**Background**

Makers of network switches, routers and network cards need a port for one 800G plug-in transceiver of the OSFP type. We will make an OSFP cage with a heat sink: a shielded sleeve on the host board, over a separately bought 60-contact connector, with its mouth through the front panel. We are a maker of connector hardware with press, machining, moulding, casting and assembly shops, and the usual suppliers of metals, plastics, plating and standard parts.

**Goals**

- Guide the module, seat it, hold it and let it go by its pull tab, without tools.
- Carry off 15 W in the host's air, which flows front to rear at about 3 m/s.
- Shield the module, with contact to panel and board.
- Let the heat sink be taken off for repair while the cage stays on the board.

**Constraints**

- Volume: 200,000 a year.
- Module: 22.58 × 13 × 100.4 mm. Port: 22.88 × 13.3 mm, its centre 7.7 mm above the board.
- The module's shoulders stop 68.5 mm behind the mouth. Its side pockets bear 24 mm behind the mouth, centred 4.5 mm (right) and 8.1 mm (left) above the board. A catch may be 2.75 ± 0.05 mm wide and 9 mm long at most inside the port. The tab's ramps push it flush with the port wall.
- Insertion 55 N at most, extraction 45 N at most; a latched module holds against 125 N on its cable.
- An upside-down module pushed with 55 N is blocked at 70 mm, on the centre line under the roof.
- At most 36 N on the module's top.
- 100 mating cycles, −40 to +85 °C.
- Panel cut-out: 24.28 × 14.70 mm, its lower edge 0.35 mm above the board.
- Board: 1.4 mm thick or more, plated holes of 1.15 mm, already soldered; no second soldering.
- Connector: open to the board from 74.5 to 91 mm behind the mouth.
- Room: 28 mm wide, 30 mm above the board. Mass: 40 g at most.

# The design

Distances run back from the mouth and heights up from the board's face, which lies 2.2 mm above the pin tips.

## What the module does to the cage

- **Pull:** 125 N on the cable, 62.5 N on each side pocket.
- **Push:** 55 N against the end stops, or against the key if the module is upside down.
- **Play:** 0.3 mm in height and 0.3 mm in width. Cooling and shielding must bridge both.
- **Mounting:** the board is already soldered, so the cage must be pressed in.

## 0.70 mm between port and panel

The cut-out is 24.28 wide and the port 22.88, which leaves 0.70 a side for wall and shield contact. This rules out thick walls. A strip of 0.25 and a spring foil of 0.05 leave 0.40 for the fingers to move.

| Choice | Taken | Alternative | Why it loses |
|---|---|---|---|
| Wall | 0.25 strip | cast wall, 0.6 | leaves 0.10 for foil and finger travel |
| Body | roof shell and floor shell | one blank wrapped round | the floor would bend off the edge that the pins need |
| Board joint | press-fit pins | solder tails | needs a second soldering |
| Cooling contact | sink that rides on the module | fixed sink, flush with the roof | a 0.3 air gap over 971 mm² costs 0.0003/(0.026 × 0.000971) × 15 W ≈ 180 K |
| Sink's hold | spring clip on the walls | sprung screws beside the cage | (28 − 23.38)/2 = 2.3 a side; an M2 head is 3.8 across |
| Sink's metal | aluminium, 7.3 cm³, 20 g | copper, 65 g | exceeds 40 g alone |

## Latches, stops and key from the wall itself

Half-hard 304 strip with 760 MPa yield lets these features be cut from the shell.

**Latches.** Each flap is 2.75 wide, rooted toward the mouth, and leans in 4° over 9 of its length. Its tip stands 0.63 into the port. Pushed flush, it sees 3Etδ/2L² = 3 × 193,000 × 0.25 × 0.63/(2 × 81) ≈ 560 MPa, so it springs back. A cable pull puts it in compression, 62.5/(2.75 × 0.25) = 91 MPa. As a strut free at its tip it would buckle at π²EI/4L² ≈ 21 N; with the tip held by the pocket, at about 170 N. The latch therefore depends on the pocket's floor.

**Stops.** They are 4 high and reach 1.3 into the port. They lean back 4° so that the module bears near the root. With 27.5 N at 0.8 from the wall's middle plane, the stress is 27.5 × 0.8/(4 × 0.25²/6) ≈ 530 MPa. At the tip, 1.4 out, it would be 920 MPa and the stop would begin to yield.

**Key.** A blade 8 long is folded 1.2 down from the roof and meets the module edge on. With the module on the floor, 0.9 of it engages: 55/(0.9 × 0.25) ≈ 240 MPa.

## Twenty-eight pins through a thin wall

Each side wall has twelve press-fit pins and the rear wall four. A pin is 1.35 wide at its swelling, for a 1.15 hole. A lens-shaped eye leaves two beams of 0.31 that give before the wall does. I estimate 26 to 34 N a pin on entry.

The floor shell ends at 74 with a lip that closes the connector's bay down to the board. No press reaches the lip, so its four pins are plain, 0.8 wide, and slip into their holes.

## A sink that rises 0.3 mm

The boss is 18.0 × 55.5 and hangs 0.6 into the port through a roof window of 18.3 × 56. A module on the floor lifts it by 0.3. The front bevel begins 0.1 above the roof's underside, so a nose sliding along the roof meets no step.

Two clip straps, 2.3 wide and 0.3 thick, press in cross slots of the sink. Treated as clamped beams over 23.7, loaded at mid-span, they give 2 × 192EI/L³ ≈ 29 N/mm. They are bowed 0.5, so they press with 14 N on the empty cage, 23 N at 0.3 lift and 32 N at 0.6, when the module touches the roof. But the slots' floor bears at the ends of each strap's 8 mm flat; with rigid clamping that gives about 47 N/mm, or 52 N at 0.6. Even loaded at mid-span, the straps then see 16 × 23.7/8/(2.3 × 0.3²/6) ≈ 1,370 MPa of the strip's 1,400. Force and stress must be worked out with the plates' give; if either is too high, the clip needs thinner strip or less bow. The straps' stiff ends stop the sink at 0.65.

Thirteen fins, 0.5 thick and 9.8 high, stand at 1.64 pitch. Extruded fins 1 mm thick with the same gaps would number only nine, so I skive them.

## Fingers on both sides of the mouth

Four foil springs are hemmed over the mouth's edges. Free, the outer fingers measure 24.93 × 15.35, so the panel presses each by 0.32. The inner arches stand 0.5 into the port. With at most 0.3 between module and wall, they are always pressed 0.2 or more.

## Pieces and how they are made

| Piece | No. | Material | Process | What it asks |
|---|---|---|---|---|
| Top shell | 1 | stainless 304, half-hard, 0.25 | progressive die | one thickness, inside bends of 0.25, reliefs beside bends |
| Bottom shell | 1 | same strip | progressive die | pin slots run through the bends |
| Wide spring | 2 | phosphor bronze 0.05, nickel plated | high-speed die | slits of 0.15, free finger tips |
| Side spring | 2 | same foil | high-speed die | same |
| Heat sink | 1 | aluminium 6063-T6 | milled and skived from bar | 1.5 base to bear the blade |
| Clip | 1 | stainless 301, full hard, 0.3 | blanked, then formed and pierced in a cam die | inside bends of 1.2 |

The volume pays for dies on every sheet part. No finished parts are bought for the cage; connector, board and module are ordered separately.

## From folded shell to clipped sink

1. Fold the top shell and latch the rear wall's flaps on the side walls.
2. Push the bottom shell up until its windows snap over six barbs.
3. Slide the four springs on the mouth and fold their tabs over through the slots.
4. Gauge port, latches and pins.
5. Lay the sink in the window.
6. Press the clip down past its four hooks and let it rise behind them.

## Check against the brief

| Target | Verdict |
|---|---|
| 200,000 a year | stampings met: 33 h for 200,000 pieces at 100 strokes a minute, twice that for each kind of spring; skiving rate to be tested |
| Port 22.88 × 13.3, centre at 7.7 | met as drawn |
| Stop at 68.5, pockets at 24 | met as drawn; catch 2.75 wide, 9 long inside the port |
| Insertion 55 N, extraction 45 N, release by the tab | to be tested |
| Hold 125 N | to be tested; relies on the pocket's support, so its depth must be checked first |
| Upside-down module, 55 N | met, about 240 of 760 MPa |
| 36 N on the module | not shown; at 0.6 lift 32 N by the mid-span sum, 52 N at the flats' ends |
| 15 W at 3 m/s | to be tested |
| Shielding | panel and board contact met; attenuation to be tested |
| 100 cycles | to be tested, once the clip's stress is settled |
| −40 to +85 °C | met; all metal, and the sink has 0.25 play at each end for 6 × 10⁻⁶ × 55.5 × 65 ≈ 0.02 of growth |
| Panel cut-out | met, 0.32 squeeze a side |
| Soldered board, 1.15 holes | press-fit, widest 0.85 deep in the 1.4 board; entry force open, see below |
| Connector's bay | met, open from 74.0 to 91.25 |
| 28 wide | met, 25.1 over the clip's lips |
| 30 high | met, 26.6 with the sink fully lifted |
| 40 g | met, 34 g |
| Removable sink | met; the clip is pressed 0.4 down and levered off at its lips |

Weak spots, of which all but the last stay open:

- **Pins:** in the smallest hole a pin may need 39 N, while I estimate that the walls begin to yield near 35 N. Either the pins' beams must be thinned or the buyer must confirm a larger smallest hole; no answer is in yet.
- **Air:** the fin gaps pass 12 × 1.14 × 9.8 = 134 mm², or 0.4 l/s at 3 m/s. If all 15 W goes this way, the air leaves about 32 K warmer. Modules of 30 W would need more air. The buyer must still give the inlet temperature and the module's case limit.
- **Shielding:** the key's slot is 8.8 long and the latches have open slots round them, both longer than the 3 mm vents. With a module in, the sink's rim also stands 0.3 off the roof round its 56 mm window. The leakage must be worked out; if it is too high, the rim needs a conductive gasket.
- **Repair:** a cage pulled off its board is not reused.

design.py (build123d, millimetres) builds the pieces and their assembly, and ends with product, the parts list, where each made piece names the folder of its shop programs. Its other words: bodies: what moves as one, the first standing still; joins: how the copies of a body hold; joints: a tree, each at 0 in the pose drawn; holds_by: the pair that keeps a setting, or hand, or load; flexible: thin and springy; stops: copies that meet at the end of a range; order: each copy with the way it comes from, and how far; show: about six seconds of the product at work; stands: false if it is held, hung or bolted down; mounted: what a wall, door or bench holds; set: formed after fitting; bends: pressed aside as the other moves; part_of: the larger machine; limbs: a latch, tab or flap that bends as part of its piece; yearly: how many are made in a year; spec: the ratings, loads, sizes and flows of such a product.

FILE: design.py
"""Single-port OSFP cage with a riding heat sink. The mouth is at y = 0, the pin tips at z = 0."""
from math import cos, radians, sin, tan

from build123d import *


# Shells. A path is the middle line of a bent strip, on the +x side.
SHELL_STRIP = {"material": "stainless steel 304", "temper": "half-hard to ASTM A666, yield 760 MPa or more"}
T = 0.25
R = T  # inside bend radius
PORT_W, PORT_H = 22.88, 13.3  # OSFP cage
MODULE_W, MODULE_H = 22.58, 13  # OSFP module
LENGTH = 91.5
FLOOR = 3.25
ROOF = FLOOR + PORT_H
TOP = ROOF + T
MIDDLE = FLOOR + PORT_H / 2
BOARD = MIDDLE - 14.7 / 2 - 0.35  # the host board's face, 0.35 under the OSFP panel cut-out
WALL = (PORT_W + T) / 2  # middle plane of a side wall
SIDE = WALL + T / 2  # its outer face
LAP = WALL + T  # middle plane of the flanges and flaps that lie on it
ROOF_W = PORT_W - 2 * R  # flat between the bends
WALL_END = LENGTH - T - R
RELIEF = 0.4  # slot beside a bend
PLAY = 0.15  # round a tab in its window
OVER = 0.1  # travel past a barb, so that it always snaps in
SNUG = 0.05  # between a wall and what backs or traps it
ARCH = [(0, ROOF + T / 2), (WALL, ROOF + T / 2), (WALL, ROOF - 1)]

# Press-fit pins for plated holes of 1.15; half an outline, as (across, z, corner radius)
SWELL_Z = 1.25
PIN = [(0.25, 0, 0.2), (0.75, SWELL_Z, 1.5), (0.5, BOARD, 0)]
EYE_X, EYE_R, EYE_END_R = 0.42, 1.2, 0.15  # the eye follows the outline, so that the beams give before the walls do
EYE = [(0, 0.2, EYE_END_R), (EYE_X, SWELL_Z, EYE_R), (0, 2.9, EYE_END_R), (-EYE_X, SWELL_Z, EYE_R)]  # all round
SHOULDER = 2
FRONT_PINS = [12 + 8 * i for i in range(8)]
TAIL_PINS = [76 + 4 * i for i in range(4)]
CROSS_PINS = [-7.5 + 5 * i for i in range(4)]  # on the rear wall and the floor's lip

# Window and staggered vents
WINDOW_Y, WINDOW_L, WINDOW_W, WINDOW_R = 40, 56, 18.3, 0.5
WINDOW_END = WINDOW_Y + WINDOW_L / 2
VENT_D, VENT_ROW, VENT_PITCH, VENT_Y = 2.5, 3.8, 4.4, 87.5
VENTS = [((i - 2 + row % 2 / 2) * VENT_PITCH, row) for row in range(5) for i in range(5 - row % 2)]
ROOF_VENTS = [(x, VENT_Y - row * VENT_ROW) for x, row in VENTS if row < 2 or abs(x) > VENT_PITCH]  # clear of the key
REAR_VENT_D, REAR_VENT_ROW, REAR_VENT_PITCH, REAR_VENT_Z = 3, 3.2, 3.6, 14.2
REAR_VENTS = [((i - 2.5 + row % 2 / 2) * REAR_VENT_PITCH, REAR_VENT_Z - row * REAR_VENT_ROW) for row in range(4) for i in range(6 - row % 2)]

# OSFP forward stops, key and latch flaps
STOP_Y, STOP_Z, STOP_H, STOP_OPEN_L, STOP_OPEN_H = 68.5, 6.4, 4, 2.9, 4.6
STOP_REACH, STOP_LEAN = 1.4, 4  # it leans back, so that the module's corner bears at its root
STOP = [(WALL, STOP_Y - 0.5), (WALL, STOP_Y + T / 2), (WALL - STOP_REACH, STOP_Y + T / 2 + STOP_REACH * tan(radians(STOP_LEAN)))]
KEY_Y, KEY_L, KEY_H = 70, 8, 1.2  # a blade, with roof all round its slot, that meets an upside-down module edge on
KEY = [(0.5, ROOF + T / 2), (0, ROOF + T / 2), (0, ROOF - KEY_H)]
KEY_OPEN_X = -1.6
LATCH_Y, LATCH_L, LATCH_W, LATCH_ANGLE, LATCH_R = 15, 9, 2.75, 4, 1  # root and lean
LATCH = [(WALL, LATCH_Y - RELIEF), (WALL, LATCH_Y),
         (WALL - LATCH_L * sin(radians(LATCH_ANGLE)), LATCH_Y + LATCH_L * cos(radians(LATCH_ANGLE)))]
LATCH_END, LATCH_OPEN = 24.6, 3.4
LATCH_Z = {1: 6.7, -1: 10.3}  # staggered

# Rear wall and the flaps that latch it on the side walls
FLAP_Y, FLAP_TOP, FLAP_LOW = 83, 16, 14.9
REAR = [(WALL_END - 1, ROOF + T / 2), (LENGTH - T / 2, ROOF + T / 2), (LENGTH - T / 2, FLAP_TOP)]
FLAP = [(0, LENGTH - T / 2), (LAP, LENGTH - T / 2), (LAP, FLAP_Y + 0.8), (LAP + 0.4, FLAP_Y)]
FLAP_EYELET_Y, FLAP_EYELET_Z = 86, 6.7

# Stepped lances in the walls: barbs for the flanges and flaps, and hooks that trap the clip's plates on the walls
SHEAR, DRAW_BACK = 0.02, tan(radians(45 / 2))  # a lance's end draws back from its cut by this share of its step
BARB_W, BARB_L, BARB_OUT = 1.6, 1.1, 0.3
BARB_Y, BARB_TOP = (13, 39.6, 66.2), 7
EYELET_W, EYELET_H = 2, 1.4  # the window that takes a barb
CLIP_Y, CLIP_T = 39.2, 0.3
CATCH_W, CATCH_OUT = 2, T + CLIP_T + SNUG
CATCH_L = 1
CATCH_Y, CATCH_Z = (CLIP_Y - 11.3, CLIP_Y + 11.3), 13.3
LANCES = [*[(y, BARB_TOP, 180, BARB_W, BARB_L, BARB_OUT) for y in BARB_Y],  # free end's y and z, turn from hanging down, width, length, step
          (FLAP_EYELET_Y + OVER, FLAP_EYELET_Z, -90, BARB_W, BARB_L, BARB_OUT),
          *[(y, CATCH_Z, 0, CATCH_W, CATCH_L, CATCH_OUT) for y in CATCH_Y]]

# Bottom shell; it leaves the tail open for the OSFP connector
FLANGE_Y, FLOOR_END, FLANGE_TOP = 8.1, 73.3, 8.4
NOSE_STEP, TAIL_STEP = (10.7, 4.5), (STOP_Y, 7.2)
CHANNEL = [(0, FLOOR - T / 2), (LAP, FLOOR - T / 2), (LAP, FLANGE_TOP - 0.6), (LAP + 0.15, FLANGE_TOP)]
NOTCH_Y, NOTCH_Z = 21, 5
PIN_SLOT_L, PIN_SLOT_TOP = SHOULDER + 2 * PLAY, FLOOR + R + PLAY
BACKING = PORT_W / 2 - SNUG  # the ends of the pin slots and of the lip keep the walls apart
LIP_Y = FLOOR_END + 0.7  # a pinned lip closes the connector's bay to the board
LIP_PIN = [(0.25, 0.6, 0.2), (0.4, 1.2, 1), (0.4, BOARD, 0)]  # plain EMI pins that slip into their holes, as no press reaches the floor
LIP = [(FLOOR_END, FLOOR - T / 2), (LIP_Y - T / 2, FLOOR - T / 2), (LIP_Y - T / 2, BOARD)]
NOSE_END, EAR_Y = FLANGE_Y - RELIEF, FLOOR_END - 1  # the floor's nose and ears stop under the walls' feet
TOE = 1.7  # the walls' toes bear on the floor's edges and keep the mouth open
FOOT, WALL_LOW = FLOOR + OVER, FLOOR + OVER + R
WALL_EDGE = [(0, FLOOR - T), (TOE, FLOOR - T), (TOE, FOOT), (NOSE_END, FOOT), (NOSE_END, WALL_LOW),
             (EAR_Y, WALL_LOW), (EAR_Y, FOOT), (FLOOR_END + PLAY, FOOT), (FLOOR_END + PLAY, BOARD), (WALL_END, BOARD)]

# EMI springs, for the OSFP panel cut-out of 24.28 x 14.7
FOIL = 0.05  # thin enough for the fingers to spring back
PINCH = 3  # degrees that free hems and fingers close further than they sit
SLIT = 0.15
SKIN = (T + FOIL) / 2
HOOK_Y, HOOK_L, HOOK_W = 10.1, 0.5, 2.4  # slots in the shells; the springs' tabs pass them and are folded forward
OUTER = [(0, SKIN), (1.8, SKIN), (4.4, SKIN + 0.9), (7, SKIN)]
INNER = [(0, -SKIN), (1.3, -SKIN), (4.1, -SKIN - 0.5), (6.9, -SKIN), (HOOK_Y + SKIN, -SKIN), (HOOK_Y + SKIN, SKIN), (8.7, SKIN)]
OUTER_R, INNER_R = [0.3, 3], [0.3, 3, 0.3, 2 * FOIL, 2 * FOIL]
INNER_SLIT, BAND_END, SPRING_TAB_W = (1.7, 6.4), 8, HOOK_W - 2 * PLAY
WIDE = {"width": 22.2, "fingers": 8, "pitch": 2.85, "hooks": (-8.8, 0, 8.8)}
NARROW = {"width": 12.3, "fingers": 5, "pitch": 2.5, "hooks": (-3.75, 3.75)}

# Heat sink
SINK_Y, SINK_L = 10.5, 72
SINK_BASE = 1.5
FINS, FIN_T, FIN_H, FIN_PITCH = 13, 0.5, 9.8, 1.64
SINK_W = (FINS - 1) * FIN_PITCH + FIN_T
STRAP_W, SLOT_W, SLOT_Y = 2.3, 2.5, (CLIP_Y - 15.2, CLIP_Y + 15.2)
LIFT = 0.3  # with a module on the floor
END_PLAY = PLAY + (SLOT_W - STRAP_W) / 2  # as far as the clip lets the sink slide, so that it always reseats
BOSS_L, BOSS_W, BOSS_H = WINDOW_L - 2 * END_PLAY, WINDOW_W - 2 * PLAY, T + PORT_H - MODULE_H + LIFT
BEVEL_H = {-1: 0.7, 1: 0.2}  # lead-ins; the front one begins inside the roof, the rear end stays square to the window's edge
BEVEL_ANGLE = 30

CLIP_STRIP = {"material": "stainless spring steel 301", "temper": "full hard, 1400 MPa"}
CLIP_R = 4 * CLIP_T  # wide bends, for hard strip
PLATE = SIDE + CLIP_T / 2  # middle plane of a side plate
STRAP_Z = 19.1
CLIP_L = SLOT_Y[1] - SLOT_Y[0] + STRAP_W
PLATE_TOP, STRAP_ROOT_R = 18.45, 0.3
PRELOAD = 0.5  # the free straps bow so far under the slots' floor
SEAT = TOP + SINK_BASE + CLIP_T / 2 - PRELOAD
STRAP = [(0, SEAT), (4, SEAT), (8, STRAP_Z), (PLATE, STRAP_Z), (PLATE, 12.4), (PLATE + 0.6, 11.8)]
LIFT_END = STRAP_Z - CLIP_T / 2 - TOP - SINK_BASE  # the slots' floor meets the straps' stiff ends
TAB_W, TAB_R, TAB_X, TAB_ROOT, TAB_TOP = 6.8, 0.5, SINK_W / 2 + PLAY + CLIP_T / 2, 16.6, 22.1
LEDGE, LEDGE_ANGLE = 17.5, 55  # sloped, to hold two wide bends
TAB = [(PLATE, TAB_ROOT), (PLATE, LEDGE), (TAB_X, LEDGE + (PLATE - TAB_X) / tan(radians(LEDGE_ANGLE))), (TAB_X, TAB_TOP)]
TONGUE_W, TONGUE_ROOT, TONGUE_END = 5, 13.7, 11.6
CLIP_EYELET_W, CLIP_EYELET_H = CATCH_W + 2 * PLAY, 1.6
CLIP_EYELET_Z = CATCH_Z + CATCH_L - CATCH_OUT  # its lower edge bears under the hook's slope

ABOVE, BELOW, BEHIND = (Align.CENTER, Align.MIN), (Align.CENTER, Align.MAX), (Align.MIN, Align.CENTER)


def strip(plane, path, width, thick=T, radii=None):
    """A bent strip with its middle line on the plane, half its width to each side."""
    with BuildPart() as bent:
        with BuildSketch(plane):
            with BuildLine():
                FilletPolyline(path, radius=[r + thick / 2 for r in radii or [R] * (len(path) - 2)])
            trace(line_width=thick)
        extrude(amount=width / 2, both=True)
    return bent.part


def across(y):
    """The cross section at y."""
    return Plane.XZ.offset(-y)


def both_sides(half):
    """A half path or outline, led in by its mirror image."""
    return [(-a, *rest) for a, *rest in half[::-1] if a] + [p for p in half if p[0]]


def slits(fingers, pitch):
    return [(i - fingers / 2) * pitch for i in range(1, fingers)]


def pin(half=PIN):
    """A pin's outline, about x = 0."""
    corners = both_sides(half)
    with BuildSketch() as outline:
        with BuildLine():
            legs = FilletPolyline([c[:2] for c in corners], radius=[c[2] for c in corners[1:-1]])
            Line(legs @ 0, legs @ 1)
        make_face()
    return outline.sketch


def eye():
    """The lens-shaped hole that lets a pin give."""
    with BuildSketch() as lens:
        with BuildLine():
            FilletPolyline([c[:2] for c in EYE], radius=[c[2] for c in EYE], close=True)
        make_face()
    return lens.sketch


def make_top_shell():
    with BuildPart() as shell:
        # Half of the rear wall, and its flap
        add(strip(Plane.XY.offset((BOARD + FLAP_TOP) / 2), FLAP, FLAP_TOP - BOARD))
        with BuildSketch(Plane.YZ.offset(SIDE)):
            Polygon((FLAP_Y - T, FLAP_LOW), (WALL_END, FLAP_TOP), (FLAP_Y - T, FLAP_TOP), align=None)
            with Locations((FLAP_EYELET_Y, FLAP_EYELET_Z)):
                Rectangle(EYELET_H, EYELET_W, align=BEHIND)
        extrude(amount=1, mode=Mode.SUBTRACT)

        # Side wall, with its pins and openings
        with BuildSketch(Plane.YZ.offset(PORT_W / 2)):
            Polygon(*WALL_EDGE, (WALL_END, ROOF - R), (0, ROOF - R), align=None)
            with Locations([(y, BOARD) for y in FRONT_PINS]):
                Rectangle(SHOULDER, WALL_LOW - BOARD, align=ABOVE)
            with Locations([(y, 0) for y in FRONT_PINS + TAIL_PINS]):
                add(pin())
                add(eye(), mode=Mode.SUBTRACT)
            with Locations([(HOOK_Y, MIDDLE + z) for z in NARROW["hooks"]]):
                Rectangle(HOOK_L, HOOK_W, align=BEHIND, mode=Mode.SUBTRACT)
            with Locations((STOP[0][1], STOP_Z)):
                Rectangle(STOP_OPEN_L, STOP_OPEN_H, align=BEHIND, mode=Mode.SUBTRACT)
            for y, z, turn, width, length, out in LANCES:
                with Locations(Location((y, z), turn)), Locations((0, length + R)):
                    Rectangle(width + SHEAR, R + length + DRAW_BACK * out, align=BELOW, mode=Mode.SUBTRACT)
        extrude(amount=T)

        # Forward stop, barbs and hooks
        add(strip(Plane.XY.offset(STOP_Z), STOP, STOP_H))
        for y, z, turn, width, length, out in LANCES:
            with Locations(Location((WALL, y, z), (turn, 0, 0))):
                add(strip(Plane.XZ, [(0, length + R), (0, length), (out, length - out), (out, 0)], width))
        mirror(about=Plane.YZ)

        # Roof, with the window, vents and key
        add(strip(across(WALL_END / 2), both_sides(ARCH), WALL_END))
        add(strip(Plane.YZ, REAR, ROOF_W))
        with BuildSketch(Plane.XY.offset(ROOF)):
            with Locations((0, WINDOW_Y)):
                RectangleRounded(WINDOW_W, WINDOW_L, WINDOW_R)
            with Locations((KEY_OPEN_X, KEY_Y + KEY_L / 2)):
                Rectangle(KEY[0][0] - KEY_OPEN_X, KEY_L + 2 * RELIEF, align=BEHIND)
            with Locations([(x, HOOK_Y) for x in WIDE["hooks"]]):
                Rectangle(HOOK_W, HOOK_L, align=ABOVE)
            with Locations(ROOF_VENTS):
                Circle(VENT_D / 2)
        extrude(amount=T, mode=Mode.SUBTRACT)
        add(strip(across(KEY_Y + KEY_L / 2), KEY, KEY_L))

        # Pins and vents of the rear wall
        with BuildSketch(across(LENGTH)), Locations([(x, 0) for x in CROSS_PINS]):
            add(pin())
        extrude(amount=T)
        with BuildSketch(across(LENGTH)):
            with Locations([(x, 0) for x in CROSS_PINS]):
                add(eye())
            with Locations(REAR_VENTS):
                Circle(REAR_VENT_D / 2)
        extrude(amount=T, mode=Mode.SUBTRACT)

        # Latch flaps, leaning into the port
        for side, z in LATCH_Z.items():
            with BuildSketch(Plane.YZ), Locations((LATCH[0][1], z)):
                Rectangle(LATCH_END - LATCH[0][1], LATCH_OPEN, align=BEHIND)
            extrude(amount=side * SIDE, mode=Mode.SUBTRACT)
            add(strip(Plane.XY.offset(z), [(side * x, y) for x, y in LATCH], LATCH_W, radii=[LATCH_R]))
    return shell.part


def make_bottom_shell():
    underside = Plane.XY.offset(FLOOR - T)
    with BuildPart() as shell:
        add(strip(across((FLANGE_Y + FLOOR_END) / 2), both_sides(CHANNEL), FLOOR_END - FLANGE_Y))
        with BuildSketch(Plane.YZ):  # stepped flanges, with windows for the barbs
            with Locations(NOSE_STEP):
                Rectangle(FLANGE_Y, FLANGE_TOP, align=(Align.MAX, Align.MIN))
            with Locations(TAIL_STEP):
                Rectangle(FLANGE_Y, FLANGE_TOP, align=Align.MIN)
            with Locations([(y, BARB_TOP) for y in BARB_Y]):
                Rectangle(EYELET_W, EYELET_H, align=BELOW)
        extrude(amount=PORT_W, both=True, mode=Mode.SUBTRACT)
        with BuildSketch(Plane.YZ), Locations((NOTCH_Y, NOTCH_Z)):  # notch at the low latch's tip
            Rectangle(LATCH_END - NOTCH_Y, FLANGE_TOP, align=Align.MIN)
        extrude(amount=PORT_W, mode=Mode.SUBTRACT)
        with BuildSketch(underside):  # slots through the bends, for the pins and the ears
            with Locations([(BACKING, y) for y in FRONT_PINS]):
                Rectangle(1, PIN_SLOT_L, align=BEHIND)
            with Locations((SIDE, EAR_Y - RELIEF)):
                Rectangle(2 * SIDE - ROOF_W, FLOOR_END - EAR_Y + RELIEF, align=ABOVE)
            mirror(about=Plane.YZ)
        extrude(amount=PIN_SLOT_TOP - FLOOR + T, mode=Mode.SUBTRACT)
        with BuildSketch(underside):  # nose and ears
            Rectangle(PORT_W, NOSE_END, align=ABOVE)
            with Locations((0, TOE + PLAY)):
                Rectangle(2 * SIDE, NOSE_END - TOE - PLAY, align=ABOVE)
            Rectangle(ROOF_W, FLANGE_Y, align=ABOVE)
            with Locations((0, EAR_Y)):
                Rectangle(2 * SIDE, FLOOR_END - EAR_Y, align=ABOVE)
        extrude(amount=T)
        with BuildSketch(underside), Locations([(x, HOOK_Y) for x in WIDE["hooks"]]):
            Rectangle(HOOK_W, HOOK_L, align=ABOVE)
        extrude(amount=T, mode=Mode.SUBTRACT)
        add(strip(Plane.YZ, LIP, 2 * BACKING))
        with BuildSketch(across(LIP_Y)), Locations([(x, 0) for x in CROSS_PINS]):  # the lip's EMI pins
            add(pin(LIP_PIN))
        extrude(amount=T)
    return shell.part


def emi_spring(width, fingers, pitch, hooks, inner=INNER):
    """A foil hemmed over the mouth's edge: free fingers outside (+z), arches and tabs inside."""
    with BuildPart() as spring:
        add(strip(Plane.YZ, inner, width, FOIL, INNER_R[:len(inner) - 2]))
        with BuildSketch(), Locations((0, BAND_END)):
            Rectangle(width, HOOK_Y, align=ABOVE)
            with Locations([(x, 0) for x in hooks]):
                Rectangle(SPRING_TAB_W, HOOK_Y, align=ABOVE, mode=Mode.SUBTRACT)
        extrude(amount=2, both=True, mode=Mode.SUBTRACT)
        with BuildSketch(Plane.YZ):  # hem
            with BuildLine():
                CenterArc((0, 0), SKIN, 90, 180)
            trace(line_width=FOIL)
        extrude(amount=width / 2, both=True)
        add(strip(Plane.YZ, OUTER, width, FOIL, OUTER_R))
        for start, end, way in ((OUTER[1][0], BAND_END, 2), (*INNER_SLIT, -2)):
            with BuildSketch(), Locations([(x, start) for x in slits(fingers, pitch)]):
                Rectangle(SLIT, end - start, align=ABOVE)
            extrude(amount=way, mode=Mode.SUBTRACT)
    return spring.part


def make_wide_spring():
    return emi_spring(**WIDE)


def make_side_spring():
    return emi_spring(**NARROW)


def make_heat_sink():
    """The rim that lies on the roof is at z = 0."""
    with BuildPart() as sink:
        with BuildSketch(across(SINK_Y + SINK_L)):
            Rectangle(SINK_W, SINK_BASE, align=ABOVE)
            with GridLocations(FIN_PITCH, 0, FINS, 1):
                Rectangle(FIN_T, SINK_BASE + FIN_H, align=ABOVE)
        extrude(amount=SINK_L)
        with BuildSketch(Plane.XY.offset(SINK_BASE)), Locations([(0, y) for y in SLOT_Y]):  # slots for the straps
            Rectangle(SINK_W, SLOT_W)
        extrude(amount=FIN_H, mode=Mode.SUBTRACT)
        with BuildSketch(), Locations((0, WINDOW_Y)):  # boss that rides on the module
            RectangleRounded(BOSS_W, BOSS_L, WINDOW_R)
        extrude(amount=-BOSS_H)
        with BuildSketch(Plane.YZ), Locations((WINDOW_Y, -BOSS_H)):  # its lead-ins
            for s, high in BEVEL_H.items():
                Polygon((s * BOSS_L / 2, 0), (s * BOSS_L / 2, high), (s * (BOSS_L / 2 - high / tan(radians(BEVEL_ANGLE))), 0), align=None)
        extrude(amount=BOSS_W, both=True, mode=Mode.SUBTRACT)
    return sink.part


def make_clip():
    """Two bowed straps between two side plates, about y = 0."""
    between = CLIP_L - 2 * STRAP_W
    with BuildPart() as clip:
        add(strip(Plane.XZ, both_sides(STRAP), CLIP_L, CLIP_T, [CLIP_R] * 8))
        with Locations((0, 0, SEAT)):
            Box(2 * TAB_X, between, 2, mode=Mode.SUBTRACT)
        with BuildSketch(Plane.YZ):  # the plates' upper edges, windows for the hooks, room for tabs and tongues
            with Locations((0, PLATE_TOP)):
                RectangleRounded(between, 2, STRAP_ROOT_R, align=ABOVE)
            with Locations([(y - CLIP_Y, CLIP_EYELET_Z) for y in CATCH_Y]):
                Rectangle(CLIP_EYELET_W, CLIP_EYELET_H, align=ABOVE)
            with Locations((0, TAB_ROOT)):
                Rectangle(TAB_W + 2 * RELIEF, 3, align=ABOVE)
            with Locations((0, TONGUE_ROOT)):
                Rectangle(TONGUE_W + 2 * RELIEF, 3, align=BELOW)
        extrude(amount=PORT_W, both=True, mode=Mode.SUBTRACT)
        for s in (-1, 1):  # tabs guide the sink; the straps draw the straight tongues against the walls
            add(strip(Plane.XZ, [(s * x, z) for x, z in TAB], TAB_W, CLIP_T, [CLIP_R] * 2))
            with Locations((s * PLATE, 0, (TONGUE_ROOT + TONGUE_END) / 2)):
                Box(CLIP_T, TONGUE_W, TONGUE_ROOT - TONGUE_END)
        fillet(clip.edges().filter_by(Axis.X).group_by(Axis.Z)[-1], TAB_R)
    return clip.part


if __name__ == "__main__":
    wide_spring, side_spring = make_wide_spring(), make_side_spring()
    assembly = Compound(children=[
        Location() * make_top_shell(),  # Top shell-1
        Location() * make_bottom_shell(),  # Bottom shell-1
        Location((0, 0, ROOF + T / 2)) * wide_spring,  # Wide spring-1
        Location((0, 0, FLOOR - T / 2), (0, 180, 0)) * wide_spring,  # Wide spring-2
        *[Location((s * WALL, 0, MIDDLE), (0, 90 * s, 0)) * side_spring for s in (1, -1)],  # Side spring
        Location((0, 0, TOP)) * make_heat_sink(),  # Heat sink-1
        Location((0, CLIP_Y, 0)) * make_clip(),  # Clip-1
    ])

SPRINGS = {"Wide spring-1": "Top shell-1", "Wide spring-2": "Bottom shell-1", "Side spring-1": "Top shell-1", "Side spring-2": "Top shell-1"}
LATCHES = {"right latch": 1, "left latch": -1}
product = {
    "name": "OSFP cage with riding heat sink",
    "yearly": 200000,
    "pieces": {
        "Top shell": {"folder": "top_shell", **SHELL_STRIP, "finish": "stainless steel"},
        "Bottom shell": {"folder": "bottom_shell", **SHELL_STRIP, "finish": "stainless steel"},
        "Wide spring": {"folder": "wide_spring", "material": "phosphor bronze", "finish": "nickel", "flexible": True, "set": True},
        "Side spring": {"folder": "side_spring", "material": "phosphor bronze", "finish": "nickel", "flexible": True, "set": True},
        "Heat sink": {"folder": "heat_sink", "material": "aluminium 6063-T6", "finish": "aluminium"},  # skived, as the fins are too thin to extrude
        "Clip": {"folder": "clip", **CLIP_STRIP, "finish": "stainless steel", "flexible": True},
    },
    "bodies": {"cage": ["Top shell-1"], "sink": ["Heat sink-1"]},
    "joins": [["Bottom shell-1", "Top shell-1", "snap"], ["Clip-1", "Top shell-1", "snap"],
              *[[spring, shell, "stake"] for spring, shell in SPRINGS.items()]],  # tabs folded over through slots, not upset
    "joints": [{"name": "lift", "type": "slide", "on": "cage", "moves": "sink", "at": [0, WINDOW_Y, TOP], "axis": [0, 0, 1],
                "range": [0, LIFT_END], "holds_by": "load"}],  # a module lifts it; the clip returns it
    "stops": [{"joint": "lift", "at": 0, "between": ["Heat sink-1", "Top shell-1"]},
              {"joint": "lift", "at": LIFT_END, "between": ["Heat sink-1", "Clip-1"]}],
    "bends": [["Clip-1", "Heat sink-1"]],
    "limbs": [{"name": name, "of": "Top shell-1", "at": [s * WALL, LATCH_Y, LATCH_Z[s]], "axis": [0, 0, -s], "range": [0, LATCH_ANGLE],
               "box": [[s * WALL - 1.2, LATCH_Y, LATCH_Z[s] - 1.5], [s * WALL + 1.2, LATCH_END - RELIEF, LATCH_Z[s] + 1.5]]}
              for name, s in LATCHES.items()],
    "order": [{"put": ["Top shell-1"]},
              {"put": ["Bottom shell-1"], "from": [0, 0, -1], "travel": 12},
              *[{"put": [spring], "from": [0, -1, 0], "travel": 12} for spring in SPRINGS],
              {"put": ["Heat sink-1"], "from": [0, 0, 1], "travel": 5},
              {"put": ["Clip-1"], "from": [0, 0, 1], "travel": 20}],  # each plate is pressed past its hooks, and rises behind them
    "show": [{"move": {**dict.fromkeys(LATCHES, LATCH_ANGLE), "lift": LIFT}, "seconds": 1.5},  # a module goes in
             {"move": dict.fromkeys(LATCHES, 0), "seconds": 1},  # and is latched
             {"move": dict.fromkeys(LATCHES, LATCH_ANGLE), "seconds": 1.5},  # its tab is pulled
             {"move": {**dict.fromkeys(LATCHES, 0), "lift": 0}, "seconds": 2}],  # and it comes out
    "stands": False, "mounted": ["Top shell-1"], "part_of": "network switch",
    "spec": {"mates": [["Top shell-1", "OSFP cage"]], "grams": 34,
             "air": {"in": [0, -1, 0], "watts": 15, "rise": 15, "m_s": 3},  # an 800G module, in the host's air
             "loads": [*[{"on": "Top shell-1", "newtons": 125 / 2, "way": [0, -1, 0], "at": [s * LATCH[-1][0], LATCH[-1][1], z]}
                         for s, z in LATCH_Z.items()],  # a pull of 125 N on a latched module
                       *[{"on": "Top shell-1", "newtons": 55 / 2, "way": [0, 1, 0], "at": [s * (MODULE_W / 2 - 0.3), STOP_Y, STOP_Z]}
                         for s in (1, -1)],  # 55 N that push it home, at its corners
                       {"on": "Top shell-1", "newtons": 55, "way": [0, 1, 0], "at": [0, KEY_Y, ROOF - KEY_H / 2]}]},  # or upside down on the key
}
